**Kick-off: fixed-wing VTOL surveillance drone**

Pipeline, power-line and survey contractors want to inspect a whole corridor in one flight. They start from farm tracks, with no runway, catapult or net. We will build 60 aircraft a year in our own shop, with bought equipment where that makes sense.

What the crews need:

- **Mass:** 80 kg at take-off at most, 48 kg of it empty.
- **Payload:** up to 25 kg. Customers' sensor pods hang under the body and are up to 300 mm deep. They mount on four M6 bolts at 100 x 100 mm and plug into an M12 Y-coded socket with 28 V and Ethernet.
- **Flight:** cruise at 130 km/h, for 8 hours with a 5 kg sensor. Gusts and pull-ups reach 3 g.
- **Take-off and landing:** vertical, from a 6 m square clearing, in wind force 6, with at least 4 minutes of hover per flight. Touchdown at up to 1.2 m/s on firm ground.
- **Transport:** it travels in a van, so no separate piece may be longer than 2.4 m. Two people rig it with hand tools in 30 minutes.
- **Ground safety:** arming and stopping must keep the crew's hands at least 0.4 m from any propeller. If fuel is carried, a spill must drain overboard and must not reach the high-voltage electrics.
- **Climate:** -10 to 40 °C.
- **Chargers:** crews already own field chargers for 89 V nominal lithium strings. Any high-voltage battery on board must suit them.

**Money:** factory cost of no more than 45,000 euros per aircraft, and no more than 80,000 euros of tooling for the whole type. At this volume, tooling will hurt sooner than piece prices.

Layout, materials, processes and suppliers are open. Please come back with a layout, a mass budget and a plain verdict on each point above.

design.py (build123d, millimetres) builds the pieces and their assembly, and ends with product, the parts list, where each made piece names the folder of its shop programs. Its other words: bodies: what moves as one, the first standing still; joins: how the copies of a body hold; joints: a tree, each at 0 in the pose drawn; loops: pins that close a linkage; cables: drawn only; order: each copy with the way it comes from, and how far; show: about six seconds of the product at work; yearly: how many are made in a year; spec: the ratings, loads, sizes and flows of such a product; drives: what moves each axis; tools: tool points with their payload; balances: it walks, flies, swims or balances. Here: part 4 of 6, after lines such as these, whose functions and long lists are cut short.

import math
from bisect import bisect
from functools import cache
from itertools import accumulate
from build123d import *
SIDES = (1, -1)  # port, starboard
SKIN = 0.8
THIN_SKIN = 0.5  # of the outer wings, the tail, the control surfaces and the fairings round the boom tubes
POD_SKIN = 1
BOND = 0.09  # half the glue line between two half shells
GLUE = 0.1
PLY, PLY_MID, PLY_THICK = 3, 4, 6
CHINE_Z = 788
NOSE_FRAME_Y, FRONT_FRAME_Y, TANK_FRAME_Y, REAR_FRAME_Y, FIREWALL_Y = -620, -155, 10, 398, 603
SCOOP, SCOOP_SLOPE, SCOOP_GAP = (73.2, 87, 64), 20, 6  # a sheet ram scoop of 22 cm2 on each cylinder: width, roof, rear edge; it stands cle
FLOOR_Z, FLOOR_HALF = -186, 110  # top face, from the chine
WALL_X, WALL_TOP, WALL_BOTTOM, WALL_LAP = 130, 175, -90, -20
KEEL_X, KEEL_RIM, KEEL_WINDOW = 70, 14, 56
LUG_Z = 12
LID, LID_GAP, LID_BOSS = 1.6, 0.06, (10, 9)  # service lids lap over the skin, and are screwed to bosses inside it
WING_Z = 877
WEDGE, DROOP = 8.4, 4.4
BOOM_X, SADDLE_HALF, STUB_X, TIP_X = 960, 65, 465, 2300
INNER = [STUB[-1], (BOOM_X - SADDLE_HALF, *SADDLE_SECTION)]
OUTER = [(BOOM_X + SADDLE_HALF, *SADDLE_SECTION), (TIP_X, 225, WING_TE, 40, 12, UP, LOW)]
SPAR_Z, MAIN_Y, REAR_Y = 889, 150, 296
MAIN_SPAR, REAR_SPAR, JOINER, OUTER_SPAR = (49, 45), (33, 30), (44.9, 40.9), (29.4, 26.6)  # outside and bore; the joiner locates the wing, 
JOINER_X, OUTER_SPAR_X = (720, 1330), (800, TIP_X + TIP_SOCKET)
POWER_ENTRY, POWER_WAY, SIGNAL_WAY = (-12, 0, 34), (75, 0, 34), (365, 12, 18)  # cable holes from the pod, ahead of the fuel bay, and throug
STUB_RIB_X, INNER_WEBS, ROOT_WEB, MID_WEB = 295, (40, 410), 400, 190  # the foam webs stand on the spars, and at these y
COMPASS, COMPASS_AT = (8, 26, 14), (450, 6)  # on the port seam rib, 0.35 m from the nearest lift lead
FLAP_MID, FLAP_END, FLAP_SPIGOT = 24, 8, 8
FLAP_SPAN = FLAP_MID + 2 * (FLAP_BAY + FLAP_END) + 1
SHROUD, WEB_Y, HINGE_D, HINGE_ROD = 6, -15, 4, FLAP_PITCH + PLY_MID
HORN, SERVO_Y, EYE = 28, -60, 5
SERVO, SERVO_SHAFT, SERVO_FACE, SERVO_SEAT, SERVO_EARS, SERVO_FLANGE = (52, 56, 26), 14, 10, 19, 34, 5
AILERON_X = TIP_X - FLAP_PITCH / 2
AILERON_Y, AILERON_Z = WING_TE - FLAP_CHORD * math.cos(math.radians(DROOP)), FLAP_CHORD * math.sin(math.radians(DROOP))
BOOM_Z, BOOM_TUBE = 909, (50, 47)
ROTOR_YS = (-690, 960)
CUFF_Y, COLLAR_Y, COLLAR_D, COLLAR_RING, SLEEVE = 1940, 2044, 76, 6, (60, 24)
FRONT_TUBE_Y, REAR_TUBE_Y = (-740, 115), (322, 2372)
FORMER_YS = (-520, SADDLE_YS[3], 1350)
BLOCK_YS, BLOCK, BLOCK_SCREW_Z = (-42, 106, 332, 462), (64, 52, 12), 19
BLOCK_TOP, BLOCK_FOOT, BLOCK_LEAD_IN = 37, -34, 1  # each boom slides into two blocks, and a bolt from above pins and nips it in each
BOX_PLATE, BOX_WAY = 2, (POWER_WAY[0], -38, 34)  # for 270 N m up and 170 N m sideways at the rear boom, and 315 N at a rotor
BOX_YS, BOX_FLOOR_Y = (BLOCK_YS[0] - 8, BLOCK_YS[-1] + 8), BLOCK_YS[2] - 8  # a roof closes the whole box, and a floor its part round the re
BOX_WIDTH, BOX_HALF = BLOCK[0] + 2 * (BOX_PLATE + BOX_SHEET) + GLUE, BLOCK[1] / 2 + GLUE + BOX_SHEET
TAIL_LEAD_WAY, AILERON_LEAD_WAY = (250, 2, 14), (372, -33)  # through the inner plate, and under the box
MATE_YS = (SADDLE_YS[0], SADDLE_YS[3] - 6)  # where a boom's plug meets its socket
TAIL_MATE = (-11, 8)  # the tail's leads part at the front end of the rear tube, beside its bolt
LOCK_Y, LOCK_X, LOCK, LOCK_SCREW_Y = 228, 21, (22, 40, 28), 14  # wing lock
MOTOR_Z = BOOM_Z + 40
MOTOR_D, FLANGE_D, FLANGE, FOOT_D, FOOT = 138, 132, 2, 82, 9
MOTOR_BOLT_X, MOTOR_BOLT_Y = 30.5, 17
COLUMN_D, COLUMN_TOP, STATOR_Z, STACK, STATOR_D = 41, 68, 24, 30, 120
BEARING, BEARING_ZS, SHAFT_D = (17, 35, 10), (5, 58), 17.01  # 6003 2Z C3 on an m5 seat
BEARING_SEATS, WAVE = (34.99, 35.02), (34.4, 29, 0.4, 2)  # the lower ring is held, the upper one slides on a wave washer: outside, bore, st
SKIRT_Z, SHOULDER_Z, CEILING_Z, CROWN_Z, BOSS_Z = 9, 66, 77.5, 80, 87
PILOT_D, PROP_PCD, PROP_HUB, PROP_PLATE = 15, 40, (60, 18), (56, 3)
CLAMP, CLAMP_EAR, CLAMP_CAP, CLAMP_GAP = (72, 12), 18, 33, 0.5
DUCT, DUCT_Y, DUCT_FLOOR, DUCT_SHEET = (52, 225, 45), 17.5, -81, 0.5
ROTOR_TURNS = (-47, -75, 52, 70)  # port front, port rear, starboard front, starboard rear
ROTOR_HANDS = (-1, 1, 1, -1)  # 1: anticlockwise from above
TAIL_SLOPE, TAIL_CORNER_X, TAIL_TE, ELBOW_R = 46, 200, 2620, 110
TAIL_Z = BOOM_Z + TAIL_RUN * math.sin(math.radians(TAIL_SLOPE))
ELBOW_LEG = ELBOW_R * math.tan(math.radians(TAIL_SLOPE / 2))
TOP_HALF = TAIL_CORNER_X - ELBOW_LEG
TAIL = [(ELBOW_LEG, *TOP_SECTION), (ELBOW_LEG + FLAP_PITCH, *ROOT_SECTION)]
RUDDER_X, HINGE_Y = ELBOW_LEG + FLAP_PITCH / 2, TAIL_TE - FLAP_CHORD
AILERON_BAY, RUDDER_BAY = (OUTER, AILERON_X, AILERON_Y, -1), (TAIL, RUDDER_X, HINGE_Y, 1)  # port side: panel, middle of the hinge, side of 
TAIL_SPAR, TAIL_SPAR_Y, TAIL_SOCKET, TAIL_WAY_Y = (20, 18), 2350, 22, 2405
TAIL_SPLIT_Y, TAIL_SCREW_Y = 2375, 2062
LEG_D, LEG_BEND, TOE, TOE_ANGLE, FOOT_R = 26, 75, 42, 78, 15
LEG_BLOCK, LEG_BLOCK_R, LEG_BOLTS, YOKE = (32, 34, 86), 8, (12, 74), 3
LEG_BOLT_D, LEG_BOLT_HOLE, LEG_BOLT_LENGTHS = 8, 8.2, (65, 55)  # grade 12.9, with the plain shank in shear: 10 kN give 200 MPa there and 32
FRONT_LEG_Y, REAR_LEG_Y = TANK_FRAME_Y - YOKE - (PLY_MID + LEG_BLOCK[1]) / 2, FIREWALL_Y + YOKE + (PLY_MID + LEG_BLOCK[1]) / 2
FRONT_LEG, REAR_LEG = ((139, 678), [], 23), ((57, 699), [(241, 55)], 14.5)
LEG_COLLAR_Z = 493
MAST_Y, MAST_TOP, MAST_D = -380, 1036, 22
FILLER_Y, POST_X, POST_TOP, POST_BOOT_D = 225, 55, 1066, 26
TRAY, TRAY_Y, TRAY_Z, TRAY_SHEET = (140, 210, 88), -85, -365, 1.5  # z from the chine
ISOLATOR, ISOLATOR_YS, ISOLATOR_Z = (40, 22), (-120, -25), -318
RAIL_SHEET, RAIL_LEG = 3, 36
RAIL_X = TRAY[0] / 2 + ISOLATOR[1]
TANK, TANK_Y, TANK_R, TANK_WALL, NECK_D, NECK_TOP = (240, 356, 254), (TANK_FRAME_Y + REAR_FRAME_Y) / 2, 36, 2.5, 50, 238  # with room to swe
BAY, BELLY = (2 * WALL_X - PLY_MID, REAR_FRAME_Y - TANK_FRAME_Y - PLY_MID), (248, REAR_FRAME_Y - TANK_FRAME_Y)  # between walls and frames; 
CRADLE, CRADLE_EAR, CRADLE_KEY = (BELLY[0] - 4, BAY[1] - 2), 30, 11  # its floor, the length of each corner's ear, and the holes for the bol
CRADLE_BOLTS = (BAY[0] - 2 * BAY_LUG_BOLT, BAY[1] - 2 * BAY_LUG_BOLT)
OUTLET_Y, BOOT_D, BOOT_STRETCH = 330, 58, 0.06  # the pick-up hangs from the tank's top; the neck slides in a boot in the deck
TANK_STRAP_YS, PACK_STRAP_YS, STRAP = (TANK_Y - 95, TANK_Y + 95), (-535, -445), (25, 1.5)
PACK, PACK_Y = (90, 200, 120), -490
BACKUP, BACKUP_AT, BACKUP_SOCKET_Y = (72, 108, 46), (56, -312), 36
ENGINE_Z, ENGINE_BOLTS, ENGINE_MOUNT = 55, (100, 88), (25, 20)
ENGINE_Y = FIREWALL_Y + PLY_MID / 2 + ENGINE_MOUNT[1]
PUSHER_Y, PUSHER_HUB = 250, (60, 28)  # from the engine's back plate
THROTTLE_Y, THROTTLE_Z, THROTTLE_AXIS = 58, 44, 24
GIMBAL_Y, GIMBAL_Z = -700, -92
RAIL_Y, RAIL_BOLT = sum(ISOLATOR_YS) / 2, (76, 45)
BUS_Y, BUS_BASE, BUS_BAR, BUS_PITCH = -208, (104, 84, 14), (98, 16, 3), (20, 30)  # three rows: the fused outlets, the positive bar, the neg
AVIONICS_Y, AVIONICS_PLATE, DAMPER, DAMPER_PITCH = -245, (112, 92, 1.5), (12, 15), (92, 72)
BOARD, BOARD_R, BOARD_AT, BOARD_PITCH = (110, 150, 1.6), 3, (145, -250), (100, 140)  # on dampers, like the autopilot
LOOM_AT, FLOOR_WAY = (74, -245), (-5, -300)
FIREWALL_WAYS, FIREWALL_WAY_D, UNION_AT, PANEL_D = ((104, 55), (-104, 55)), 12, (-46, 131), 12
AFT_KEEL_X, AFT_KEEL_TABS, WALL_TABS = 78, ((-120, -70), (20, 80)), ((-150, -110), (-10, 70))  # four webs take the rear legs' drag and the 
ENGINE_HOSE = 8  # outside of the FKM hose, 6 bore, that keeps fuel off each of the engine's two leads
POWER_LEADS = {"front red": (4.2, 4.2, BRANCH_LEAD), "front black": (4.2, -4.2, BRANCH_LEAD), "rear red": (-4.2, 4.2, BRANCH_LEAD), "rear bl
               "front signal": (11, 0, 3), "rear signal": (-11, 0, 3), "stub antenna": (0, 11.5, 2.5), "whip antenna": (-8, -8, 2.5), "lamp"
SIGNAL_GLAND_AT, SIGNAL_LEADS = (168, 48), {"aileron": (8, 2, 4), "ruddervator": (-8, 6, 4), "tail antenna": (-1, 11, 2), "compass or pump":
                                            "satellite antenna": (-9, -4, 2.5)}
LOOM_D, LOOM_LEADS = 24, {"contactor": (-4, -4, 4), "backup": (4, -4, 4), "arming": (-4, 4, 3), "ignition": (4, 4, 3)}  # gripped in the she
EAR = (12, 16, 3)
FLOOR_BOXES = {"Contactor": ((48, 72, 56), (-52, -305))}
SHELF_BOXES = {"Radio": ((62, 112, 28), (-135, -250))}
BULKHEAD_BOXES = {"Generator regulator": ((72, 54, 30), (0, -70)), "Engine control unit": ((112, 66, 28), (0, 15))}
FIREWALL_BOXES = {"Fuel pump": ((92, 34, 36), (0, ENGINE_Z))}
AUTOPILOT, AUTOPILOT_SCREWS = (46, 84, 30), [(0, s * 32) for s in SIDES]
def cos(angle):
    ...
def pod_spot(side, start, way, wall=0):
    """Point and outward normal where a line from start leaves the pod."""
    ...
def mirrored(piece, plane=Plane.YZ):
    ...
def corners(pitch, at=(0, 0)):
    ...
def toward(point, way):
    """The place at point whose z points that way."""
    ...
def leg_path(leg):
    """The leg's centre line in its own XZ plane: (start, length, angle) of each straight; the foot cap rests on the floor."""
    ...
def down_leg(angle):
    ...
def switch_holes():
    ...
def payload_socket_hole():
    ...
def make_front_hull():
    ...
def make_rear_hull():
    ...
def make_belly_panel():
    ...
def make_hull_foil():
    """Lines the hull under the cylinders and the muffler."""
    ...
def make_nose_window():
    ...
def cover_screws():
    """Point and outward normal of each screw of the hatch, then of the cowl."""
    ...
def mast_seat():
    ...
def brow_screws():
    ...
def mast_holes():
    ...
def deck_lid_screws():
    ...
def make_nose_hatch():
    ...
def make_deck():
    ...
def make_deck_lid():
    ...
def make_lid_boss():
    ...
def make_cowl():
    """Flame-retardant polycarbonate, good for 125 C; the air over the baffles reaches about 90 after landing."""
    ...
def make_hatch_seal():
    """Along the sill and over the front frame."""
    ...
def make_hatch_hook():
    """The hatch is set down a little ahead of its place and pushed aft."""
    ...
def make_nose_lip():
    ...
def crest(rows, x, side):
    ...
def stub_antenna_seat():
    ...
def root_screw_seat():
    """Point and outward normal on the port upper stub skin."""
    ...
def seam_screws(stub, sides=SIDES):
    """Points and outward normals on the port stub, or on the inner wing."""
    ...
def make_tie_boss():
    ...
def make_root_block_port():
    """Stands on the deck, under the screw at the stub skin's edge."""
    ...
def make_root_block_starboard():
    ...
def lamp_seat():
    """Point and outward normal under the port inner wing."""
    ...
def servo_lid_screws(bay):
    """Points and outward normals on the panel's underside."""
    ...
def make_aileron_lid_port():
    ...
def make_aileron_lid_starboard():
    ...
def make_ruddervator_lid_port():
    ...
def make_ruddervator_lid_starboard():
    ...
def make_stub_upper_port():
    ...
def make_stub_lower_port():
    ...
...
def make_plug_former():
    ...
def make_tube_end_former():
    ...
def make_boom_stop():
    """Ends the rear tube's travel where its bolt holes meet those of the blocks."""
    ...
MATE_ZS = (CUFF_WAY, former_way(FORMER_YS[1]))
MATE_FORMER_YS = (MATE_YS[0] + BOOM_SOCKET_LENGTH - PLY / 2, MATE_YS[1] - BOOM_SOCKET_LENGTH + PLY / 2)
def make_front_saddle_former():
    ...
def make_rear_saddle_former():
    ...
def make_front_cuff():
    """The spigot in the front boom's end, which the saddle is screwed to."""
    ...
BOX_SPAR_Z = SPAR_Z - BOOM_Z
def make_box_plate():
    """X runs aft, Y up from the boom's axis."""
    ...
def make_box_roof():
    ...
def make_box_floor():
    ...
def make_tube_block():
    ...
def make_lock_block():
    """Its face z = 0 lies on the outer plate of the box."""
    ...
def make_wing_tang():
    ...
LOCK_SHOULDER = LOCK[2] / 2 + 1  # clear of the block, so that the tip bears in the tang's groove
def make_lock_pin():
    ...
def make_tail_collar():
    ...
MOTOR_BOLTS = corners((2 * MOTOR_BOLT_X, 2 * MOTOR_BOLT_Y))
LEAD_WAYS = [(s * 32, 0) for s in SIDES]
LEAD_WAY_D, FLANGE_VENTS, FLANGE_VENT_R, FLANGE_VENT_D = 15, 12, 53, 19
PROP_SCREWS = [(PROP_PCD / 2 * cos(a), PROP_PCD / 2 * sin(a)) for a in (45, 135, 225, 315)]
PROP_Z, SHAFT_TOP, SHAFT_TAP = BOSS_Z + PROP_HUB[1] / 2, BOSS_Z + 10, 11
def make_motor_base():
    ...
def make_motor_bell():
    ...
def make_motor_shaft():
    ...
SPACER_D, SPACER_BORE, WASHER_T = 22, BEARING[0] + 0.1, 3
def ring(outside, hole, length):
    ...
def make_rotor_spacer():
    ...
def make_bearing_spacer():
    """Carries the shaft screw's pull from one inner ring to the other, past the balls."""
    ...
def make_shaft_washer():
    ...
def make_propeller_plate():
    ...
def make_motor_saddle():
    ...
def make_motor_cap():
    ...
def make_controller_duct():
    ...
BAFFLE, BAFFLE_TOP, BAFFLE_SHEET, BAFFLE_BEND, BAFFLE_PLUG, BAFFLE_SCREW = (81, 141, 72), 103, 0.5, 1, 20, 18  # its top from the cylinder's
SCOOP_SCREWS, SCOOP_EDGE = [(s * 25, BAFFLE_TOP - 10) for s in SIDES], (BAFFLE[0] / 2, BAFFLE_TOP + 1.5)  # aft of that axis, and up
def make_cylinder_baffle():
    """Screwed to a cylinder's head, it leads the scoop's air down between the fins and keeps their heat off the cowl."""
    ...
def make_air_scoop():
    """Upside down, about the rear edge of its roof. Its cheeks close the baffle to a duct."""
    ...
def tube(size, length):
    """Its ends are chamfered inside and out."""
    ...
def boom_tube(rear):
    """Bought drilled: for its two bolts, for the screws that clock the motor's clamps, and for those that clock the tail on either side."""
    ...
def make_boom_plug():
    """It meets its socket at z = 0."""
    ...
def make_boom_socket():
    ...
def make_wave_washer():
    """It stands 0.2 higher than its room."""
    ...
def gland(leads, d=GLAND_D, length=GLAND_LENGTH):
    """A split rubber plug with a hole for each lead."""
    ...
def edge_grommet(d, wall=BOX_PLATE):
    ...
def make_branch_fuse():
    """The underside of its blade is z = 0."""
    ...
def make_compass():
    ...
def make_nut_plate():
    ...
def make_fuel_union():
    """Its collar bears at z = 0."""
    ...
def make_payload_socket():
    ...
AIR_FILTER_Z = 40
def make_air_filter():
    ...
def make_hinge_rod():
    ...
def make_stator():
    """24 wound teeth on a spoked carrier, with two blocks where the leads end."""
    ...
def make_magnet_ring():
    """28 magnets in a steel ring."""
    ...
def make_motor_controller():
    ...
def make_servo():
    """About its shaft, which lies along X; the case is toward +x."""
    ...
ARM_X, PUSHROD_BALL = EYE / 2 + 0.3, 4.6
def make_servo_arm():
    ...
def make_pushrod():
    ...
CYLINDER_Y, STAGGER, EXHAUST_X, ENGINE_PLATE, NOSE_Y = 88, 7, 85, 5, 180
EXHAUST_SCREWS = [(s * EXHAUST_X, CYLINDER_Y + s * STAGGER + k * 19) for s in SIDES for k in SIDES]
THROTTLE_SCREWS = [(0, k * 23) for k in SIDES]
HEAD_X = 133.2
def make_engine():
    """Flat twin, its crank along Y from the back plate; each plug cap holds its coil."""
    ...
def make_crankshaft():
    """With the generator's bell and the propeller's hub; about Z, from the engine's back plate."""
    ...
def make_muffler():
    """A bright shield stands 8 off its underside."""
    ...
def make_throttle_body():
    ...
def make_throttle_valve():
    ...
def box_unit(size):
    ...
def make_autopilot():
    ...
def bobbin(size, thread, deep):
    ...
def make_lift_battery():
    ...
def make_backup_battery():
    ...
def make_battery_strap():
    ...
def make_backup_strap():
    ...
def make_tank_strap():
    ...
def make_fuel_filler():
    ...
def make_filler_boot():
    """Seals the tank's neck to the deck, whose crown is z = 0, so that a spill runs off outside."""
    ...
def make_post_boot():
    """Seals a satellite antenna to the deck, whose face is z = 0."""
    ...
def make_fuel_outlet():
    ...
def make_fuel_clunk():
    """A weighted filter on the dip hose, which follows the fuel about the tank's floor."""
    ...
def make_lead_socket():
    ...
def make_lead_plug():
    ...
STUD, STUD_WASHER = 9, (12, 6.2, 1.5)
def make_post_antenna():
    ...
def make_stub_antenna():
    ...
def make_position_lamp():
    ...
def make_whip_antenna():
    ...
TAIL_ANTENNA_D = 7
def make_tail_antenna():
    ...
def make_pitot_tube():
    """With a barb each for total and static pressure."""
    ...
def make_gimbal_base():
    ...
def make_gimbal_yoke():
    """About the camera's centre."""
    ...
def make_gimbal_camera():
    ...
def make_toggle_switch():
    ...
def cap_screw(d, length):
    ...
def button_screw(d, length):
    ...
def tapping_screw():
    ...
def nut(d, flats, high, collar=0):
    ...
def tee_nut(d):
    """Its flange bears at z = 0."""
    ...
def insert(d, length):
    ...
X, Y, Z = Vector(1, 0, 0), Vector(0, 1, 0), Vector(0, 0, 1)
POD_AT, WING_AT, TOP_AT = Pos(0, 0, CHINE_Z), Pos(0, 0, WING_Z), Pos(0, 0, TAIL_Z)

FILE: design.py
FLOOR_AT, ENGINE_AT = POD_AT * Pos(0, 0, FLOOR_Z), POD_AT * Pos(0, ENGINE_Y, ENGINE_Z)
BULKHEAD_AT, FIREWALL_AT = (POD_AT * Plane.XZ.offset(PLY_MID / 2 - y).location for y in (TANK_FRAME_Y, FIREWALL_Y))
CRANK_AT, THROTTLE_AT, GIMBAL_AT = ENGINE_AT * Rot(-90, 0, 0), ENGINE_AT * Pos(0, THROTTLE_Y, THROTTLE_Z), POD_AT * Pos(0, GIMBAL_Y, GIMBAL_Z)
BUS_AT, CRADLE_AT, AVIONICS_AT = FLOOR_AT * Pos(0, BUS_Y), FLOOR_AT * Pos(0, TANK_Y), POD_AT * Pos(0, AVIONICS_Y, DAMPER[1])
BOOM_AT = {s: Pos(s * BOOM_X, 0, BOOM_Z) for s in SIDES}
SLOPE_AT = {s: Pos(s * TAIL_CORNER_X, 0, TAIL_Z) * Rot(0, s * TAIL_SLOPE, 0) for s in SIDES}
CONE_AT = {s: BOOM_AT[s] * Rot(0, 90 - s * (90 - TAIL_SLOPE), 0) for s in SIDES}
MOTORS = [Pos(s * BOOM_X, y, MOTOR_Z) for s in SIDES for y in ROTOR_YS]
CLAMPS = [motor * Pos(0, 0, BOOM_Z - MOTOR_Z) for motor in MOTORS]
ROTORS = [motor * Rot(0, 0, turn) for motor, turn in zip(MOTORS, ROTOR_TURNS)]
FLAPS = [*(WING_AT * Pos(s * AILERON_X, AILERON_Y, AILERON_Z) * Rot(-DROOP, 0, 0) for s in SIDES), *(SLOPE_AT[s] * Pos(s * RUDDER_X, HINGE_Y) for s in SIDES)]
SERVO_WAYS = (-1, 1, 1, -1)  # the side of its arm on which each servo lies
LEGS = [(Pos(0, y) * Rot(0, 0, turn), path, math.copysign(1, y) * cos(turn)) for path, y in ((FRONT_LEG, FRONT_LEG_Y), (REAR_LEG, REAR_LEG_Y)) for turn in (0, 180)]
LUGS = [POD_AT * Pos(p.X, p.Y) * Rot(0, 0, math.degrees(math.atan2(n.Y, n.X))) for p, n in cover_screws()]
LUG_AXES = [lug * Pos(0, 0, LUG_Z) * Rot(0, 90 - LUG_LEAN, 0) for lug in LUGS]
BROW_LUGS = [POD_AT * Pos(p) * Rot(0, math.degrees(math.atan2(n.X, n.Z)), 0) for p, n in brow_screws()]
LUG_AXES += [lug * Rot(brow_lean(), 0, 0) for lug in BROW_LUGS]
BAFFLES = [ENGINE_AT * Plane((s * (HEAD_X + BAFFLE_SHEET), CYLINDER_Y + s * STAGGER, 0), x_dir=-Y * s, z_dir=-X * s).location for s in SIDES]
SCOOPS = [ENGINE_AT * Pos(s * (HEAD_X + 2 * BAFFLE_SHEET - SCOOP[0] / 2), CYLINDER_Y + s * STAGGER + SCOOP_EDGE[0], SCOOP_EDGE[1]) * Rot(180 - SCOOP_SLOPE, 0, 0) for s in SIDES]
MATES = [BOOM_AT[s] * Plane((0, y, z), x_dir=X, z_dir=Y * way).location for s in SIDES for y, z, way in zip(MATE_YS, MATE_ZS, (-1, 1))]
FLIP, ABOVE, BELOW = Rot(0, 180, 0), Pos(0, 0, BOND), Pos(0, 0, -BOND)
SPAR_HALF, TAIL_SPAR_X = OUTER[0][0] - 0.5, (ELBOW_LEG - TAIL_SOCKET, ELBOW_LEG - TAIL_SOCKET + 1040)
TUBES = {"Main spar": (MAIN_SPAR, 2 * SPAR_HALF), "Rear spar": (REAR_SPAR, 2 * SPAR_HALF), "Wing joiner": (JOINER, JOINER_X[1] - JOINER_X[0]),
         "Outer spar": (OUTER_SPAR, OUTER_SPAR_X[1] - OUTER_SPAR_X[0]), "Front boom tube": (BOOM_TUBE, FRONT_TUBE_Y[1] - FRONT_TUBE_Y[0]),
         "Rear boom tube": (BOOM_TUBE, REAR_TUBE_Y[1] - REAR_TUBE_Y[0]), "Tail spar": (TAIL_SPAR, TAIL_SPAR_X[1] - TAIL_SPAR_X[0]), "Top spar": (TAIL_SPAR, 350)}
RIB_WAYS = [(STUB_RIB_X - HALF_RIB, POWER_ENTRY), (STUB_X, POWER_WAY), (INNER[1][0], POWER_WAY)]
BOXES = {**FLOOR_BOXES, **SHELF_BOXES, **BULKHEAD_BOXES, **FIREWALL_BOXES}
WASHER = {5: (10, 5.3, 1), 6: (12, 6.4, 1.6), 8: (16, 8.4, 1.6)}


def across(y, thick):
    """The place of a flat piece that stands across the aircraft."""
    return Plane.XZ.offset(-y - thick / 2).location


def along(x, thick):
    """The place of a flat piece that stands along it."""
    return Plane.YZ.offset(x - thick / 2).location


def on_leg(path, straight, run):
    start, length, angle = leg_path(path)[straight]
    return Plane(start + down_leg(angle) * run, x_dir=Y.cross(down_leg(angle)), z_dir=down_leg(angle)).location


def collar_on(path):
    start, _, angle = leg_path(path)[-2]
    return on_leg(path, -2, (start.Z - LEG_COLLAR_Z) / cos(angle))


COLLARS = [[at * collar_on(path) * Rot(0, 0, turn) for turn in ((0, 180) if path is FRONT_LEG else (90 - 90 * way,))] for at, path, way in LEGS]


def leg_bolts(path, y, way):
    return [POD_AT * toward((x, y, z), Y * way) for x, z in leg_bolt_spots(path)]


def in_box_plate(s, k, way):
    """The place of a grommet in a box's outer (k = 1) or inner plate."""
    return BOOM_AT[s] * toward((k * s * (BLOCK[0] / 2 - 1), *way[:2]), X * k * s)


def power_glands():
    """In both side walls, then in the deck."""
    y, z = POWER_ENTRY[0], WING_Z - CHINE_Z + POWER_ENTRY[1]
    return [POD_AT * Plane((s * x, y, z), x_dir=-Y, z_dir=-X).location for x in (WALL_X, pod_spot(1, (0, y, z), X)[0].X) for s in SIDES]


def engine_bolts(y, way):
    return [POD_AT * toward((x, y, z), Y * way) for x, z in corners(ENGINE_BOLTS, (0, ENGINE_Z))]


def rail_seats(z, way):
    return [FLOOR_AT * toward((x, y, z), Z * way) for x, y in rail_bolts()]


def isolator_seats(x, way):
    return [POD_AT * toward((s * x, y, ISOLATOR_Z), X * s * way) for s in SIDES for y in ISOLATOR_YS]


def sided(point, s):
    return Vector(s * point.X, point.Y, point.Z)


LAMPS = [WING_AT * BELOW * toward(*(sided(v, s) for v in lamp_seat())) for s in SIDES]
SWITCHES = [POD_AT * toward(point, way) * Pos(0, 0, 1 + POD_SKIN + 0.08) for point, way, *_ in switch_holes()]
PANEL_SEATS = [POD_AT * toward((UNION_AT[0], FIREWALL_Y + PLY_MID / 2, UNION_AT[1]), Y), POD_AT * toward(payload_socket_hole()[0], -payload_socket_hole()[1]) * Pos(0, 0, -0.96)]
ROOT_SCREWS = [WING_AT * ABOVE * toward(*(sided(v, s) for v in root_screw_seat())) for s in SIDES]
TIE_SEATS = [WING_AT * Pos(0, 0, math.copysign(BOND, way.Z)) * toward(sided(point, s), sided(way, s)) for s in SIDES for point, way in seam_screws(True) + seam_screws(False)]
LID_SEATS = [*(at * BELOW * toward(sided(point, s), sided(way, s)) for bay in (AILERON_BAY, RUDDER_BAY) for s in SIDES
               for at in [WING_AT if bay is AILERON_BAY else SLOPE_AT[s]] for point, way in servo_lid_screws(bay)), *(POD_AT * toward(*spot) for spot in deck_lid_screws())]
CONNECTORS = [*(WING_AT * toward((s * SPAR_HALF, *SIGNAL_WAY[:2]), X * s) for s in SIDES), *(BOOM_AT[s] * toward(Y * REAR_TUBE_Y[1], Y) for s in SIDES),
              *(BOOM_AT[s] * toward((s * TAIL_MATE[0], REAR_TUBE_Y[0], TAIL_MATE[1]), Y) for s in SIDES)]
TUBE_ENDS = [(BOOM_AT[s] * Pos(0, REAR_TUBE_Y[0]) * Rot(0, 0, 90 - 90 * s), s) for s in SIDES]
BOX_SEATS = [(at * Pos(x, y), thick) for at, spots, thick in ((FLOOR_AT, screws_of(FLOOR_BOXES), PLY_MID), (POD_AT, screws_of(SHELF_BOXES), PLY),
                                                              (BULKHEAD_AT, screws_of(BULKHEAD_BOXES), PLY_MID), (FIREWALL_AT, screws_of(FIREWALL_BOXES), PLY_MID),
                                                              (BUS_AT, box_screws(BUS_BASE, (0, 0)), PLY_MID)) for x, y in spots]


def tail_antenna_seat(s):
    lift = Z * (BOND + GLUE + TAIL_ANTENNA_D / 2)
    start, end = (sided(crest(TAIL, x, -1), s) - lift for x in (RUDDER_X + 10, TAIL[1][0]))
    return SLOPE_AT[s] * toward(start, end - start)


if __name__ == "__main__":
    mast_at = POD_AT * Pos(mast_seat()[0])
    antenna_seats = [WING_AT * ABOVE * Pos(sided(stub_antenna_seat(), s)) for s in SIDES]
    posts = [POD_AT * Pos(s * POST_X, FILLER_Y, WALL_TOP + PLY) for s in SIDES]
    walls = ((posts, PLY), (antenna_seats, SKIN + 0.2), (LAMPS, SKIN + 0.06), (SWITCHES, POD_SKIN + 0.18))
    stud_seats = [at * Pos(0, 0, -wall) * FLIP for seats, wall in walls for at in seats]
    tangs = [toward((s * (ROOT_RIB_X - PLY_THICK / 2), LOCK_Y, SPAR_Z), -X * s) for s in SIDES]
    m3x6, m3x8, m4x10, m6x12, tapper = button_screw(3, 6), button_screw(3, 8), button_screw(4, 10), button_screw(6, 12), tapping_screw()
    m8_washer, m8_nut = ring(*WASHER[8]), nut(8, 13, 6.8, 9.2)
    leg_washer_y = FIREWALL_Y - PLY_MID / 2 - WASHER[8][2]
    block_seat = lambda y, side: BOX_WIDTH / 2 if side > 0 or y > BOX_FLOOR_Y else BLOCK[0] / 2 + BOX_PLATE
    servo_ears = [at * toward((way * SERVO_SEAT, SERVO_MID + k * SERVO_EARS, 0), -X * way) for at, way in zip(FLAPS, SERVO_WAYS) for k in SIDES]
    assembly = Compound(children=[
        POD_AT * make_front_hull(),  # Front hull-1
        POD_AT * make_rear_hull(),  # Rear hull-1
        POD_AT * make_belly_panel(),  # Belly panel-1
        POD_AT * make_hull_foil(),  # Hull foil-1
        POD_AT * make_nose_window(),  # Nose window-1
        POD_AT * make_nose_hatch(),  # Nose hatch-1
        POD_AT * make_deck(),  # Deck-1
        POD_AT * make_cowl(),  # Cowl-1
        POD_AT * make_hatch_seal(),  # Hatch seal-1
        POD_AT * make_hatch_hook(),  # Hatch hook-1
        POD_AT * make_nose_lip(),  # Nose lip-1
        POD_AT * make_deck_lid(),  # Deck lid-1
        *[at * Pos(0, 0, -wall - GLUE / 4) * FLIP * make_lid_boss() for at, wall in zip(LID_SEATS, [THIN_SKIN] * 16 + [POD_SKIN + GLUE / 2] * 4)],  # Lid boss
        *[at * Pos(0, 0, LID_GAP + LID + 0.04) * tapper for at in LID_SEATS],  # Lid screw
        POD_AT * across(NOSE_FRAME_Y, PLY) * make_nose_frame(),  # Nose frame-1
        POD_AT * across(FRONT_FRAME_Y, PLY_MID) * make_front_frame(),  # Front frame-1
        POD_AT * across(TANK_FRAME_Y, PLY_MID) * make_tank_frame(),  # Tank frame-1
        *[POD_AT * Pos(0, FRONT_FRAME_Y) * Rot(0, 0, turn) * across(0, PLY_MID) * make_front_cheek() for turn in (0, 180)],  # Front cheek
        *[POD_AT * Pos(0, TANK_FRAME_Y) * Rot(0, 0, turn) * across(0, PLY_MID) * make_tank_cheek() for turn in (0, 180)],  # Tank cheek
        *[POD_AT * Pos(0, FIREWALL_Y) * Rot(0, 0, turn) * across(0, PLY_MID) * make_firewall_cheek() for turn in (0, 180)],  # Firewall cheek
        *[at * gland(POWER_LEADS) for at in power_glands()],  # Power gland
        *[POD_AT * Pos(0, TANK_FRAME_Y) * Rot(0, 0, turn) * Plane.XZ.location * Pos(*SIGNAL_GLAND_AT) * gland(SIGNAL_LEADS, length=10) for turn in (0, 180)],  # Signal gland
        POD_AT * Pos(*LOOM_AT, -PLY / 2) * gland(LOOM_LEADS, LOOM_D, 10),  # Loom gland-1
        *[FIREWALL_AT * Pos(x, z, -7) * ring(FIREWALL_WAY_D + 0.6, ENGINE_HOSE + 0.1, 10) for x, z in FIREWALL_WAYS],  # Firewall grommet
        PANEL_SEATS[0] * make_fuel_union(),  # Fuel union-1
        PANEL_SEATS[1] * make_payload_socket(),  # Payload socket-1
        *[at * Pos(0, 0, -wall) * FLIP * nut(PANEL_D, 17, 4) for at, wall in zip(PANEL_SEATS, (PLY_MID, POD_SKIN + 0.1))],  # Panel nut
        POD_AT * across(REAR_FRAME_Y, PLY_MID) * make_rear_frame(),  # Rear frame-1
        POD_AT * across(FIREWALL_Y, PLY_MID) * make_firewall(),  # Firewall-1
        POD_AT * across(SHIELD_Y, SHIELD) * make_heat_shield(),  # Heat shield-1
        *[POD_AT * Pos(0, SHIELD_Y) * Rot(0, 0, turn) * across(0, SHIELD) * make_cheek_shield() for turn in (0, 180)],  # Cheek shield
        *[POD_AT * along(s * WALL_X, PLY_MID) * make_side_wall() for s in SIDES],  # Side wall
        FLOOR_AT * Pos(0, 0, -PLY_MID) * make_floor(),  # Floor-1
        *[POD_AT * along(s * KEEL_X, PLY) * make_front_keel() for s in SIDES],  # Front keel
        *[POD_AT * along(s * KEEL_X, PLY) * make_rear_keel() for s in SIDES],  # Rear keel
        POD_AT * across(TANK_Y - (CRADLE[1] - PLY) / 2, PLY) * make_front_cradle_former(),  # Front cradle former-1
        POD_AT * across(TANK_Y + (CRADLE[1] - PLY) / 2, PLY) * make_rear_cradle_former(),  # Rear cradle former-1
        CRADLE_AT * Pos(0, 0, -PLY_MID) * make_cradle_floor(),  # Cradle floor-1
        *[CRADLE_AT * Pos(x, y) * Rot(0, 0, turn) * make_bay_lug() for (x, y), turn in zip(corners(BAY), (180, 90, 270, 0))],  # Bay lug
        *[CRADLE_AT * Pos(x, y) * FLIP * insert(5, 10) for x, y in corners(CRADLE_BOLTS)],  # Bay insert
        *[CRADLE_AT * Pos(x, y, -PLY_MID) * FLIP * button_screw(5, 12) for x, y in corners(CRADLE_BOLTS)],  # Cradle bolt
        *[POD_AT * along(s * AFT_KEEL_X, PLY_MID) * make_aft_keel() for s in SIDES],  # Aft keel
        POD_AT * Pos(0, 0, -PLY) * make_sill(),  # Sill-1
        POD_AT * Pos(0, FILLER_Y, WALL_TOP) * make_antenna_shelf(),  # Antenna shelf-1
        *[at * make_cover_lug() for at in LUGS],  # Cover lug
        *[at * make_brow_lug() for at in BROW_LUGS],  # Brow lug
        *[at * Pos(0, 0, -LUG_SEAT) * insert(4, 8) for at in LUG_AXES],  # Lug insert
        *[at * Pos(0, 0, BOND) * m4x10 for at in LUG_AXES],  # Cover screw
        mast_at * make_mast(),  # Mast-1
        *[POD_AT * toward(point - way * (POD_SKIN + 0.06), -way) * tapper for point, way, _ in mast_holes()[::2]],  # Mast screw
        Pos(0, MAST_Y - PITOT_SEAT, MAST_TOP - PITOT_DROP) * Rot(90, 0, 0) * make_pitot_tube(),  # Pitot tube-1
        *[at * make_post_antenna() for at in posts],  # Satellite antenna
        *[at * make_stub_antenna() for at in antenna_seats],  # Stub antenna
        *[at * make_position_lamp() for at in LAMPS],  # Position lamp
        *[at * ring(*STUD_WASHER) for at in stud_seats],  # Stud washer
        *[at * Pos(0, 0, STUD_WASHER[2]) * nut(6, 10, 3) for at in stud_seats],  # Stud nut

        CRADLE_AT * make_fuel_tank(),  # Fuel tank-1
        POD_AT * Pos(0, FILLER_Y, NECK_TOP) * make_fuel_filler(),  # Fuel filler-1
        POD_AT * Pos(pod_spot(1, (0, FILLER_Y, 0), (0, 0, 1))[0]) * make_filler_boot(),  # Filler boot-1
        *[POD_AT * Pos(pod_spot(1, (s * POST_X, FILLER_Y, 0), Z)[0]) * make_post_boot() for s in SIDES],  # Post boot
        FLOOR_AT * Pos(0, OUTLET_Y, TANK[2]) * make_fuel_outlet(),  # Fuel outlet-1
        FLOOR_AT * Pos(0, OUTLET_Y, TANK_WALL) * make_fuel_clunk(),  # Fuel clunk-1
        *[FLOOR_AT * Pos(0, y) * make_tank_strap() for y in TANK_STRAP_YS],  # Tank strap
        *[FLOOR_AT * Pos(s * (PACK[0] / 2 + 1), PACK_Y) * make_lift_battery() for s in SIDES],  # Lift battery
        *[FLOOR_AT * Pos(0, y) * make_battery_strap() for y in PACK_STRAP_YS],  # Battery strap
        BUS_AT * make_bus_base(),  # Bus base-1
        *[BUS_AT * Pos(0, y, BUS_BASE[2]) * make_bus_bar() for y in (0, BUS_PITCH[1])],  # Bus bar
        *[BUS_AT * Pos(x, -BUS_PITCH[1] / 2, BUS_TOP) * make_branch_fuse() for x in BRANCH_XS],  # Branch fuse
        *[BUS_AT * Pos(x, y, top) * insert(6, 10) for x, y, top, _ in bus_terminals()],  # Terminal insert
        *[BUS_AT * Pos(x, y, seat) * m6x12 for x, y, _, seat in bus_terminals()],  # Terminal screw
        BUS_AT * Pos(0, 0, BUS_RIM) * make_bus_cover(),  # Bus cover-1
        *[BUS_AT * Pos(s * BUS_SCREW_X, BUS_PITCH[1] / 2, BUS_RIM + BUS_COVER[2]) * tapper for s in SIDES],  # Bus screw
        FLOOR_AT * Pos(*BOXES["Contactor"][1]) * box_unit(BOXES["Contactor"][0]),  # Contactor-1
        FLOOR_AT * Pos(*BACKUP_AT) * make_backup_battery(),  # Backup battery-1
        FLOOR_AT * Pos(*BACKUP_AT) * make_backup_strap(),  # Backup strap-1
        POD_AT * Pos(*BOXES["Radio"][1]) * box_unit(BOXES["Radio"][0]),  # Radio-1
        BULKHEAD_AT * Pos(*BOXES["Generator regulator"][1]) * box_unit(BOXES["Generator regulator"][0]),  # Generator regulator-1
        BULKHEAD_AT * Pos(*BOXES["Engine control unit"][1]) * box_unit(BOXES["Engine control unit"][0]),  # Engine control unit-1
        FIREWALL_AT * Pos(*BOXES["Fuel pump"][1]) * box_unit(BOXES["Fuel pump"][0]),  # Fuel pump-1
        *[at * Pos(0, 0, EAR[2]) * button_screw(4, 8) for at, _ in BOX_SEATS],  # Box screw
        *[at * Pos(0, 0, -thick) * tee_nut(4) for at, thick in BOX_SEATS],  # Box nut
        SWITCHES[0] * make_toggle_switch(),  # Master switch-1
        SWITCHES[1] * make_toggle_switch(),  # Arming switch-1
        SWITCHES[2] * make_toggle_switch(),  # Ignition switch-1
        *[POD_AT * Pos(x, y) * bobbin(DAMPER, 3, 6) for x, y in corners(DAMPER_PITCH, (0, AVIONICS_Y)) + corners(BOARD_PITCH, BOARD_AT)],  # Damper
        AVIONICS_AT * make_avionics_plate(),  # Avionics plate-1
        AVIONICS_AT * Pos(0, 0, AVIONICS_PLATE[2]) * make_autopilot(),  # Autopilot-1
        *[AVIONICS_AT * Pos(x, y) * FLIP * button_screw(4, 8) for x, y in AUTOPILOT_SCREWS],  # Autopilot screw
        *[AVIONICS_AT * Pos(x, y, AVIONICS_PLATE[2]) * m3x6 for x, y in corners(DAMPER_PITCH)],  # Plate screw
        POD_AT * Pos(*BOARD_AT, DAMPER[1]) * make_power_board(),  # Power board-1
        *[POD_AT * Pos(x, y, DAMPER[1] + BOARD[2]) * m3x6 for x, y in corners(BOARD_PITCH, BOARD_AT)],  # Board screw
        *[POD_AT * Pos(x, y, -PLY) * FLIP * m3x8 for x, y in corners(DAMPER_PITCH, (0, AVIONICS_Y)) + corners(BOARD_PITCH, BOARD_AT)],  # Shelf screw
        POD_AT * Pos(0, GIMBAL_Y, -PLY) * make_gimbal_base(),  # Gimbal base-1
        GIMBAL_AT * make_gimbal_yoke(),  # Gimbal yoke-1
        GIMBAL_AT * make_gimbal_camera(),  # Gimbal camera-1
        *[POD_AT * Pos(x, GIMBAL_Y + y) * m3x8 for x, y in gimbal_screws()],  # Gimbal screw

        *[at * bobbin(ENGINE_MOUNT, 6, 8) for at in engine_bolts(FIREWALL_Y + PLY_MID / 2, 1)],  # Engine mount
        *[at * ring(*WASHER[6]) for at in engine_bolts(FIREWALL_Y - PLY_MID / 2, -1)],  # Mount washer
        *[at * m6x12 for at in engine_bolts(FIREWALL_Y - PLY_MID / 2 - WASHER[6][2], -1) + engine_bolts(ENGINE_Y + ENGINE_PLATE, 1)],  # Mount screw
        ENGINE_AT * make_engine(),  # Engine-1
        CRANK_AT * make_crankshaft(),  # Crankshaft-1
        ENGINE_AT * make_muffler(),  # Muffler-1
        *[ENGINE_AT * Pos(x, y, -42) * FLIP * cap_screw(5, 12) for x, y in EXHAUST_SCREWS],  # Muffler screw
        THROTTLE_AT * make_throttle_body(),  # Throttle body-1
        THROTTLE_AT * Pos(0, 0, THROTTLE_AXIS) * make_throttle_valve(),  # Throttle valve-1
        *[THROTTLE_AT * Pos(x, y, 4) * cap_screw(4, 12) for x, y in THROTTLE_SCREWS],  # Throttle screw
        THROTTLE_AT * Pos(0, 0, AIR_FILTER_Z) * make_air_filter(),  # Air filter-1
        *[at * make_cylinder_baffle() for at in BAFFLES],  # Cylinder baffle
        *[at * Pos(k * BAFFLE_SCREW, 0) * FLIP * button_screw(4, 8) for at in BAFFLES for k in SIDES],  # Baffle screw
        *[at * make_air_scoop() for at in SCOOPS],  # Air scoop
        *[at * Pos(x, y, -BAFFLE_SHEET) * FLIP * m3x6 for at in BAFFLES for x, y in SCOOP_SCREWS],  # Scoop screw
        *[at * Pos(x, y, BAFFLE_SHEET) * nut(3, 5.5, 2.4) for at in BAFFLES for x, y in SCOOP_SCREWS],  # Scoop nut
        CRANK_AT * Pos(0, 0, PUSHER_Y + PUSHER_HUB[1] / 2) * FLIP * make_pusher_propeller(),  # Pusher propeller-1
        *[CRANK_AT * Pos(x, y, PUSHER_Y + PUSHER_HUB[1] + PROP_PLATE[1]) * cap_screw(5, 40) for x, y in PROP_SCREWS],  # Pusher screw

        FLOOR_AT * Pos(0, RAIL_Y, RAIL_SHEET) * Rot(180, 0, 0) * make_payload_rail(),  # Payload rail-1
        *[at * button_screw(5, 20) for at in rail_seats(RAIL_SHEET, 1)],  # Rail bolt
        *[at * ring(*WASHER[5]) for at in rail_seats(-PLY_MID, -1)],  # Rail washer
        *[at * nut(5, 8, 4.7, 6.2) for at in rail_seats(-PLY_MID - WASHER[5][2], -1)],  # Rail nut
        *[at * bobbin(ISOLATOR, 6, 8) for at in isolator_seats(TRAY[0] / 2, 1)],  # Isolator
        *[at * button_screw(6, 8) for at in isolator_seats(TRAY[0] / 2 - TRAY_SHEET, -1)],  # Isolator screw
        *[at * button_screw(6, 10) for at in isolator_seats(RAIL_X + RAIL_SHEET, 1)],  # Rail screw
        POD_AT * Pos(0, TRAY_Y, TRAY_Z) * make_payload_tray(),  # Payload tray-1
        *[POD_AT * Pos(x, y, TRAY_Z) * FLIP * cap_screw(6, 16) for x, y in corners(TRAY_BOLTS, (0, TRAY_Y))],  # Payload bolt
        *[POD_AT * Pos(x, y, TRAY_Z + TRAY_SHEET) * nut(6, 10, 5.2, 7) for x, y in corners(TRAY_BOLTS, (0, TRAY_Y))],  # Payload nut
        *[at * make_front_leg() for at, _, _ in LEGS[:2]],  # Front leg
        *[at * make_rear_leg() for at, _, _ in LEGS[2:]],  # Rear leg
        *[at * on_leg(path, 0, 0) * make_leg_block() for at, path, _ in LEGS],  # Leg block

        POD_AT * across(FRONT_LEG_Y + (LEG_BLOCK[1] + YOKE) / 2, YOKE) * make_front_yoke(),  # Front yoke-1
        POD_AT * across(REAR_LEG_Y - (LEG_BLOCK[1] + YOKE) / 2, YOKE) * make_rear_yoke(),  # Rear yoke-1
        *[at * cap_screw(LEG_BOLT_D, LEG_BOLT_LENGTHS[0]) for at in leg_bolts(FRONT_LEG, FRONT_LEG_Y - LEG_BLOCK[1] / 2, -1)],  # Front leg bolt
        *[at * cap_screw(LEG_BOLT_D, LEG_BOLT_LENGTHS[1]) for at in leg_bolts(REAR_LEG, leg_washer_y, -1)],  # Rear leg bolt
        *[at * make_nut_plate() for at in leg_bolts(FRONT_LEG, TANK_FRAME_Y + PLY_MID / 2, 1)],  # Nut plate
        *[at * m8_washer for at in leg_bolts(REAR_LEG, leg_washer_y, 1)],  # Leg washer
        *[at * m8_nut for at in leg_bolts(REAR_LEG, REAR_LEG_Y + LEG_BLOCK[1] / 2, 1)],  # Leg nut
        *[at * make_leg_collar() for places in COLLARS for at in places],  # Leg collar
        *[at * on_leg(path, -1, TOE) * make_foot_cap() for at, path, _ in LEGS],  # Foot cap

        toward((-SPAR_HALF, MAIN_Y, SPAR_Z), X) * tube(*TUBES["Main spar"]),  # Main spar-1
        toward((-SPAR_HALF, REAR_Y, SPAR_Z), X) * tube(*TUBES["Rear spar"]),  # Rear spar-1
        *[WING_AT * along(s * (STUB_RIB_X - HALF_RIB), PLY_MID) * make_stub_rib() for s in SIDES],  # Stub rib
        *[WING_AT * along(s * STUB_X, PLY_MID) * make_seam_rib() for s in SIDES],  # Seam rib
        *[WING_AT * along(s * x, PLY_MID) * make_saddle_rib() for s in SIDES for x in (INNER[1][0], SPAR_HALF - PLY_MID / 2)],  # Saddle rib
        *[WING_AT * toward((s * (x - HALF_RIB - 1), y, z), X * s) * edge_grommet(d, PLY_MID) for s in SIDES for x, (y, z, d) in RIB_WAYS],  # Rib grommet
        WING_AT * make_stub_lining_port(),  # Stub lining port-1
        WING_AT * mirrored(make_stub_lining_port()),  # Stub lining starboard-1
        WING_AT * make_stub_tape_port(),  # Stub tape port-1
        WING_AT * mirrored(make_stub_tape_port()),  # Stub tape starboard-1
        WING_AT * make_inner_lining_port(),  # Inner lining port-1
        WING_AT * mirrored(make_inner_lining_port()),  # Inner lining starboard-1
        WING_AT * make_inner_tape_port(),  # Inner tape port-1
        WING_AT * mirrored(make_inner_tape_port()),  # Inner tape starboard-1
        WING_AT * make_root_lining_port(),  # Root lining port-1
        WING_AT * mirrored(make_root_lining_port()),  # Root lining starboard-1
        WING_AT * make_mid_lining_port(),  # Mid lining port-1
        WING_AT * mirrored(make_mid_lining_port()),  # Mid lining starboard-1
        WING_AT * make_tip_lining_port(),  # Tip lining port-1
        WING_AT * mirrored(make_tip_lining_port()),  # Tip lining starboard-1
        WING_AT * make_outer_tape_port(),  # Outer tape port-1
        WING_AT * mirrored(make_outer_tape_port()),  # Outer tape starboard-1
        WING_AT * ABOVE * make_stub_upper_port(),  # Stub upper port-1
        WING_AT * BELOW * make_stub_lower_port(),  # Stub lower port-1
        WING_AT * ABOVE * make_stub_upper_starboard(),  # Stub upper starboard-1
        WING_AT * BELOW * make_stub_lower_starboard(),  # Stub lower starboard-1
        POD_AT * make_root_block_port(),  # Root block port-1
        POD_AT * make_root_block_starboard(),  # Root block starboard-1
        *[at * Pos(0, 0, 0.03) * tapper for at in ROOT_SCREWS],  # Root screw
        *[at * Pos(0, 0, -SKIN - GLUE / 4) * FLIP * make_tie_boss() for at in TIE_SEATS],  # Tie boss
        *[at * Pos(0, 0, 0.01) * tapper for at in TIE_SEATS],  # Seam screw
        WING_AT * Pos(STUB_XS[1] - COMPASS[0] / 2, *COMPASS_AT) * make_compass(),  # Compass-1
        WING_AT * ABOVE * make_inner_upper_port(),  # Inner upper port-1
        WING_AT * BELOW * make_inner_lower_port(),  # Inner lower port-1
        WING_AT * ABOVE * make_inner_upper_starboard(),  # Inner upper starboard-1
        WING_AT * BELOW * make_inner_lower_starboard(),  # Inner lower starboard-1
        WING_AT * ABOVE * make_outer_upper_port(),  # Outer upper port-1
        WING_AT * BELOW * make_outer_lower_port(),  # Outer lower port-1
        WING_AT * ABOVE * make_outer_upper_starboard(),  # Outer upper starboard-1
        WING_AT * BELOW * make_outer_lower_starboard(),  # Outer lower starboard-1
        WING_AT * make_wing_tip_port(),  # Wing tip port-1
        WING_AT * make_wing_tip_starboard(),  # Wing tip starboard-1
        *[toward((s * JOINER_X[0], MAIN_Y, SPAR_Z), X * s) * tube(*TUBES["Wing joiner"]) for s in SIDES],  # Wing joiner
        *[toward((s * OUTER_SPAR_X[0], REAR_Y, SPAR_Z), X * s) * tube(*TUBES["Outer spar"]) for s in SIDES],  # Outer spar
        *[WING_AT * along(s * ROOT_RIB_X, PLY_THICK) * make_root_rib() for s in SIDES],  # Root rib
        *[WING_AT * along(s * FLAP_RIB_X, PLY_MID) * make_flap_rib() for s in SIDES],  # Flap rib
        *[WING_AT * along(s * AILERON_RIB_X, PLY_MID) * make_aileron_servo_rib() for s in SIDES],  # Aileron servo rib
        *[WING_AT * along(s * TIP_X, PLY_MID) * make_tip_rib() for s in SIDES],  # Tip rib
        *[at * make_wing_tang() for at in tangs],  # Wing tang
        *[at * Pos(0, 0, -PLY_THICK) * FLIP * m8_washer for at in tangs],  # Tang washer
        *[at * Pos(0, 0, -PLY_THICK - WASHER[8][2]) * FLIP * m8_nut for at in tangs],  # Tang nut

        *[at * across(WEB_Y - PLY / 2, PLY) * make_hinge_web() for at in FLAPS],  # Hinge web
        *[at * along(0, PLY) * make_hinge_lug() for at in FLAPS],  # Hinge lug
        *[at * Rot(0, 90, 0) * make_hinge_rod() for at in FLAPS],  # Hinge rod
        *[at * make_flap_horn() for at in FLAPS],  # Flap horn
        *[at * Rot(0, turn, 0) * Pos(FLAP_SPAN / 2 - FLAP_END, 0) * make_flap_end() for at in FLAPS for turn in (0, 180)],  # Flap end
        *[at * Pos(k * FLAP_BAY_X, 0) * Rot(0, turn, 0) * ABOVE * make_flap_skin() for at in FLAPS for turn in (0, 180) for k in SIDES],  # Flap skin
        *[at * Pos(k * FLAP_BAY_X, 0) * make_flap_lining() for at in FLAPS for k in SIDES],  # Flap lining
        *[at * Pos(k * FLAP_BAY_X, 0) * make_flap_tape() for at in FLAPS for k in SIDES],  # Flap tape
        *[at * Pos(0, SERVO_Y) * Rot(0, 90 - 90 * way, 0) * make_servo() for at, way in zip(FLAPS, SERVO_WAYS)],  # Servo
        *[at * Pos(0, SERVO_Y) * Rot(0, 0, 90 - 90 * way) * make_servo_arm() for at, way in zip(FLAPS, SERVO_WAYS)],  # Servo arm
        *[at * Pos(0, 0, SERVO_FLANGE) * button_screw(3, 10) for at in servo_ears],  # Servo screw
        *[at * Pos(0, 0, -PLY_MID) * tee_nut(3) for at in servo_ears],  # Servo nut
        *[at * Pos(0, 0, -HORN) * make_pushrod() for at in FLAPS],  # Pushrod
        *[at * toward((-ARM_X, SERVO_Y, -HORN), X) * ring(PUSHROD_BALL, 3.1, 2 * ARM_X) for at in FLAPS],  # Pushrod ball
        *[at * toward((-way * ARM_X, SERVO_Y, -HORN), -X * way) * cap_screw(3, 10) for at, way in zip(FLAPS, SERVO_WAYS)],  # Arm pin
        *[at * toward((-HORN_HALF, 0, -HORN), -X) * cap_screw(3, 20) for at in FLAPS],  # Horn pin
        *[at * toward((HORN_HALF, 0, -HORN), X) * nut(3, 5.5, 2.4, 4) for at in FLAPS],  # Horn nut
        *[at * make_servo_hood() for at in FLAPS[2:]],  # Servo hood
        WING_AT * BELOW * make_aileron_lid_port(),  # Aileron lid port-1
        WING_AT * BELOW * make_aileron_lid_starboard(),  # Aileron lid starboard-1
        SLOPE_AT[1] * BELOW * make_ruddervator_lid_port(),  # Ruddervator lid port-1
        SLOPE_AT[-1] * BELOW * make_ruddervator_lid_starboard(),  # Ruddervator lid starboard-1
        *[at * make_lead_socket() for at in CONNECTORS],  # Lead socket
        *[at * make_lead_plug() for at in CONNECTORS],  # Lead plug
        *[at * Pos(0, 0, -PLY_MID) * make_socket_former() for at in CONNECTORS[2:4]],  # Socket former
        *[BOOM_AT[s] * toward(Y * TAIL_SPLIT_Y, Y) * make_plug_former() for s in SIDES],  # Plug former
        *[at * across(s * PLY_MID / 2, PLY_MID) * make_tube_end_former() for at, s in TUBE_ENDS],  # Tube end former
        *[at * across(-s * (PLY_MID / 2 + GLUE), PLY_MID) * make_boom_stop() for at, s in TUBE_ENDS],  # Boom stop

        *[BOOM_AT[s] * along(k * s * (BLOCK[0] + BOX_PLATE) / 2, BOX_PLATE) * make_box_plate() for s in SIDES for k in SIDES],  # Box plate
        *[BOOM_AT[s] * Pos(0, y) * Rot(0, 0, 180 * (y > REAR_Y)) * across(0, BLOCK[2]) * make_tube_block() for s in SIDES for y in BLOCK_YS],  # Tube block
        *[BOOM_AT[s] * Pos(0, y, BLOCK_TOP) * cap_screw(5, 70) for s in SIDES for y in BLOCK_YS],  # Boom bolt
        *[in_box_plate(s, -1, BOX_WAY) * edge_grommet(BOX_WAY[2]) for s in SIDES],  # Box grommet
        *[in_box_plate(s, -1, TAIL_LEAD_WAY) * edge_grommet(TAIL_LEAD_WAY[2]) for s in SIDES],  # Tail lead grommet
        *[BOOM_AT[s] * Pos(0, 0, BOX_HALF) * FLIP * make_box_roof() for s in SIDES],  # Box roof
        *[BOOM_AT[s] * Pos(0, 0, -BOX_HALF) * make_box_floor() for s in SIDES],  # Box floor
        *[BOOM_AT[s] * across(MATE_FORMER_YS[0], PLY) * make_front_saddle_former() for s in SIDES],  # Front saddle former
        *[BOOM_AT[s] * across(MATE_FORMER_YS[1], PLY) * make_rear_saddle_former() for s in SIDES],  # Rear saddle former
        *[at * make_boom_socket() for at in MATES],  # Boom socket
        *[at * make_boom_plug() for at in MATES],  # Boom plug
        *[BOOM_AT[s] * toward((k * s * block_seat(y, j), y, j * BLOCK_SCREW_Z), X * k * s) * m4x10 for s in SIDES for k in SIDES for y in BLOCK_YS for j in SIDES],  # Block screw
        *[BOOM_AT[s] * Plane((s * BLOCK[0] / 2, LOCK_Y, BOX_SPAR_Z), x_dir=-Y * s, z_dir=-X * s).location * make_lock_block() for s in SIDES],  # Lock block
        *[BOOM_AT[s] * toward((s * (BLOCK[0] / 2 + BOX_PLATE), LOCK_Y + k * LOCK_SCREW_Y, BOX_SPAR_Z), X * s) * m4x10 for s in SIDES for k in SIDES],  # Lock screw
        *[BOOM_AT[s] * Pos(s * LOCK_X, LOCK_Y, BOX_SPAR_Z + LOCK_SHOULDER) * make_lock_pin() for s in SIDES],  # Lock pin
        *[BOOM_AT[s] * make_saddle_brow() for s in SIDES],  # Saddle brow
        *[BOOM_AT[s] * make_saddle_chin() for s in SIDES],  # Saddle chin
        BOOM_AT[1] * make_saddle_top_port(),  # Saddle top port-1
        BOOM_AT[-1] * make_saddle_top_starboard(),  # Saddle top starboard-1
        *[BOOM_AT[s] * make_saddle_bottom() for s in SIDES],  # Saddle bottom
        *[BOOM_AT[s] * make_saddle_back() for s in SIDES],  # Saddle back
        *[BOOM_AT[s] * make_saddle_keel() for s in SIDES],  # Saddle keel
        *[BOOM_AT[s] * make_saddle_band() for s in SIDES],  # Saddle band
        *[BOOM_AT[s] * toward(WHIP_AT - Z * 2, -Z) * make_whip_antenna() for s in SIDES],  # Whip antenna
        *[BOOM_AT[s] * boom_tube(0) for s in SIDES],  # Front boom tube
        *[BOOM_AT[s] * boom_tube(1) for s in SIDES],  # Rear boom tube
        *[BOOM_AT[s] * make_front_boom_upper() for s in SIDES],  # Front boom upper
        *[BOOM_AT[s] * make_front_boom_lower() for s in SIDES],  # Front boom lower
        *[BOOM_AT[s] * make_rear_boom_upper() for s in SIDES],  # Rear boom upper
        *[BOOM_AT[s] * make_rear_boom_lower() for s in SIDES],  # Rear boom lower
        *[BOOM_AT[s] * make_front_boom_tape() for s in SIDES],  # Front boom tape
        *[BOOM_AT[s] * make_rear_boom_tape() for s in SIDES],  # Rear boom tape
        *[BOOM_AT[s] * across(FORMER_YS[0], PLY) * make_front_former() for s in SIDES],  # Front former
        *[BOOM_AT[s] * across(FORMER_YS[1], PLY_THICK) * make_joint_former() for s in SIDES],  # Joint former
        *[BOOM_AT[s] * across(FORMER_YS[2], PLY) * make_rear_former() for s in SIDES],  # Rear former
        *[BOOM_AT[s] * make_front_cuff() for s in SIDES],  # Front cuff
        *[BOOM_AT[s] * toward(point, way) * tapper for s in SIDES for point, way in cuff_screws()],  # Cuff screw
        *[BOOM_AT[s] * make_rear_cuff() for s in SIDES],  # Rear cuff

        *[at * make_motor_base() for at in MOTORS],  # Motor base
        *[at * Pos(x, y) * ring(LEAD_WAY_D + 0.2, LEAD_WAY_D - 2.4, FOOT) for at in MOTORS for x, y in LEAD_WAYS],  # Lead grommet
        *[at * Pos(0, 0, STATOR_Z) * make_stator() for at in MOTORS],  # Stator
        *[at * Pos(0, 0, z) * ring(BEARING[1], 23.3, BEARING[2]) for at in MOTORS for z in BEARING_ZS],  # Bearing outer ring
        *[at * Pos(0, 0, z) * ring(22.8, BEARING[0], BEARING[2]) for at in ROTORS for z in BEARING_ZS],  # Bearing inner ring
        *[at * Pos(0, 0, BEARING_ZS[1] - WAVE[3]) * make_wave_washer() for at in MOTORS],  # Wave washer
        *[at * make_motor_bell() for at in ROTORS],  # Motor bell
        *[at * Pos(0, 0, STATOR_Z) * make_magnet_ring() for at in ROTORS],  # Magnet ring
        *[at * make_motor_shaft() for at in ROTORS],  # Motor shaft
        *[at * Pos(0, 0, COLUMN_TOP) * make_rotor_spacer() for at in ROTORS],  # Rotor spacer
        *[at * Pos(0, 0, BEARING_ZS[0] + BEARING[2]) * make_bearing_spacer() for at in ROTORS],  # Bearing spacer
        *[at * Pos(0, 0, BEARING_ZS[0] - WASHER_T) * make_shaft_washer() for at in ROTORS],  # Shaft washer
        *[at * Pos(0, 0, BEARING_ZS[0] - WASHER_T) * FLIP * m6x12 for at in ROTORS],  # Shaft screw
        *[at * Pos(0, 0, PROP_Z) * make_propeller_ccw() for at, hand in zip(ROTORS, ROTOR_HANDS) if hand > 0],  # Propeller ccw
        *[at * Pos(0, 0, PROP_Z) * make_propeller_cw() for at, hand in zip(ROTORS, ROTOR_HANDS) if hand < 0],  # Propeller cw
        *[at * make_propeller_plate() for at in [*(at * Pos(0, 0, BOSS_Z + PROP_HUB[1]) for at in ROTORS), CRANK_AT * Pos(0, 0, PUSHER_Y + PUSHER_HUB[1])]],  # Propeller plate
        *[at * Pos(x, y, BOSS_Z + PROP_HUB[1] + PROP_PLATE[1]) * button_screw(5, 30) for at in ROTORS for x, y in PROP_SCREWS],  # Propeller screw
        *[at * across(k * MOTOR_BOLT_Y, CLAMP[1]) * make_motor_saddle() for at in CLAMPS for k in SIDES],  # Motor saddle
        *[at * across(k * MOTOR_BOLT_Y, CLAMP[1]) * make_motor_cap() for at in CLAMPS for k in SIDES],  # Motor cap
        *[at * Pos(x, y, -CLAMP_EAR) * FLIP * cap_screw(5, 65) for at in CLAMPS for x, y in MOTOR_BOLTS],  # Motor bolt
        *[at * Pos(0, 0, DUCT_FLOOR + DUCT_SHEET) * make_motor_controller() for at in CLAMPS],  # Motor controller
        *[at * Pos(0, DUCT_Y, DUCT_FLOOR) * make_controller_duct() for at in CLAMPS],  # Controller duct
        *[at * Pos(0, k * MOTOR_BOLT_Y, DUCT_FLOOR) * FLIP * cap_screw(4, 60) for at in CLAMPS for k in SIDES],  # Duct screw

        *[CONE_AT[s] * Pos(0, COLLAR_Y) * Rot(-90, 0, 0) * make_tail_collar() for s in SIDES],  # Tail collar
        *[CONE_AT[s] * make_tail_root() for s in SIDES],  # Tail root
        *[CONE_AT[s] * make_tail_cone() for s in SIDES],  # Tail cone
        *[CONE_AT[s] * toward((0, TAIL_SCREW_Y, k * 36), Z * k) * button_screw(4, 16) for s in SIDES for k in SIDES],  # Tail screw
        *[SLOPE_AT[s] * toward((s * TAIL_SPAR_X[0], TAIL_SPAR_Y, 0), X * s) * tube(*TUBES["Tail spar"]) for s in SIDES],  # Tail spar
        TOP_AT * toward((-TUBES["Top spar"][1] / 2, TAIL_SPAR_Y, 0), X) * tube(*TUBES["Top spar"]),  # Top spar-1
        *[at * make_tail_top_rib() for s in SIDES for at in (SLOPE_AT[s] * along(s * ELBOW_LEG, PLY_MID), TOP_AT * along(s * TOP_HALF, PLY_MID))],  # Tail top rib
        *[SLOPE_AT[s] * along(s * RUDDER_RIB_X, PLY_MID) * make_tail_servo_rib() for s in SIDES],  # Tail servo rib
        *[SLOPE_AT[s] * along(s * TAIL[1][0], PLY_MID) * make_tail_root_rib() for s in SIDES],  # Tail root rib
        SLOPE_AT[1] * make_upper_tail_lining_port(),  # Upper tail lining port-1
        SLOPE_AT[-1] * mirrored(make_upper_tail_lining_port()),  # Upper tail lining starboard-1
        SLOPE_AT[1] * make_lower_tail_lining_port(),  # Lower tail lining port-1
        SLOPE_AT[-1] * mirrored(make_lower_tail_lining_port()),  # Lower tail lining starboard-1
        *[SLOPE_AT[s] * Rot(0, 90 - 90 * s, 0) * make_tail_tape() for s in SIDES],  # Tail tape
        TOP_AT * make_top_lining(),  # Top lining-1
        TOP_AT * make_top_tape(),  # Top tape-1
        SLOPE_AT[1] * ABOVE * make_tail_outer_port(),  # Tail outer port-1
        SLOPE_AT[1] * BELOW * make_tail_inner_port(),  # Tail inner port-1
        SLOPE_AT[-1] * ABOVE * make_tail_outer_starboard(),  # Tail outer starboard-1
        SLOPE_AT[-1] * BELOW * make_tail_inner_starboard(),  # Tail inner starboard-1
        *[TOP_AT * Rot(0, turn, 0) * ABOVE * make_tail_top_skin() for turn in (0, 180)],  # Tail top skin
        *[TOP_AT * Pos(s * TOP_HALF, 0, -ELBOW_R) * Rot(0, s * TAIL_SLOPE / 2, 0) * make_tail_elbow() for s in SIDES],  # Tail elbow
        *[tail_antenna_seat(s) * make_tail_antenna() for s in SIDES],  # Tail antenna
    ])
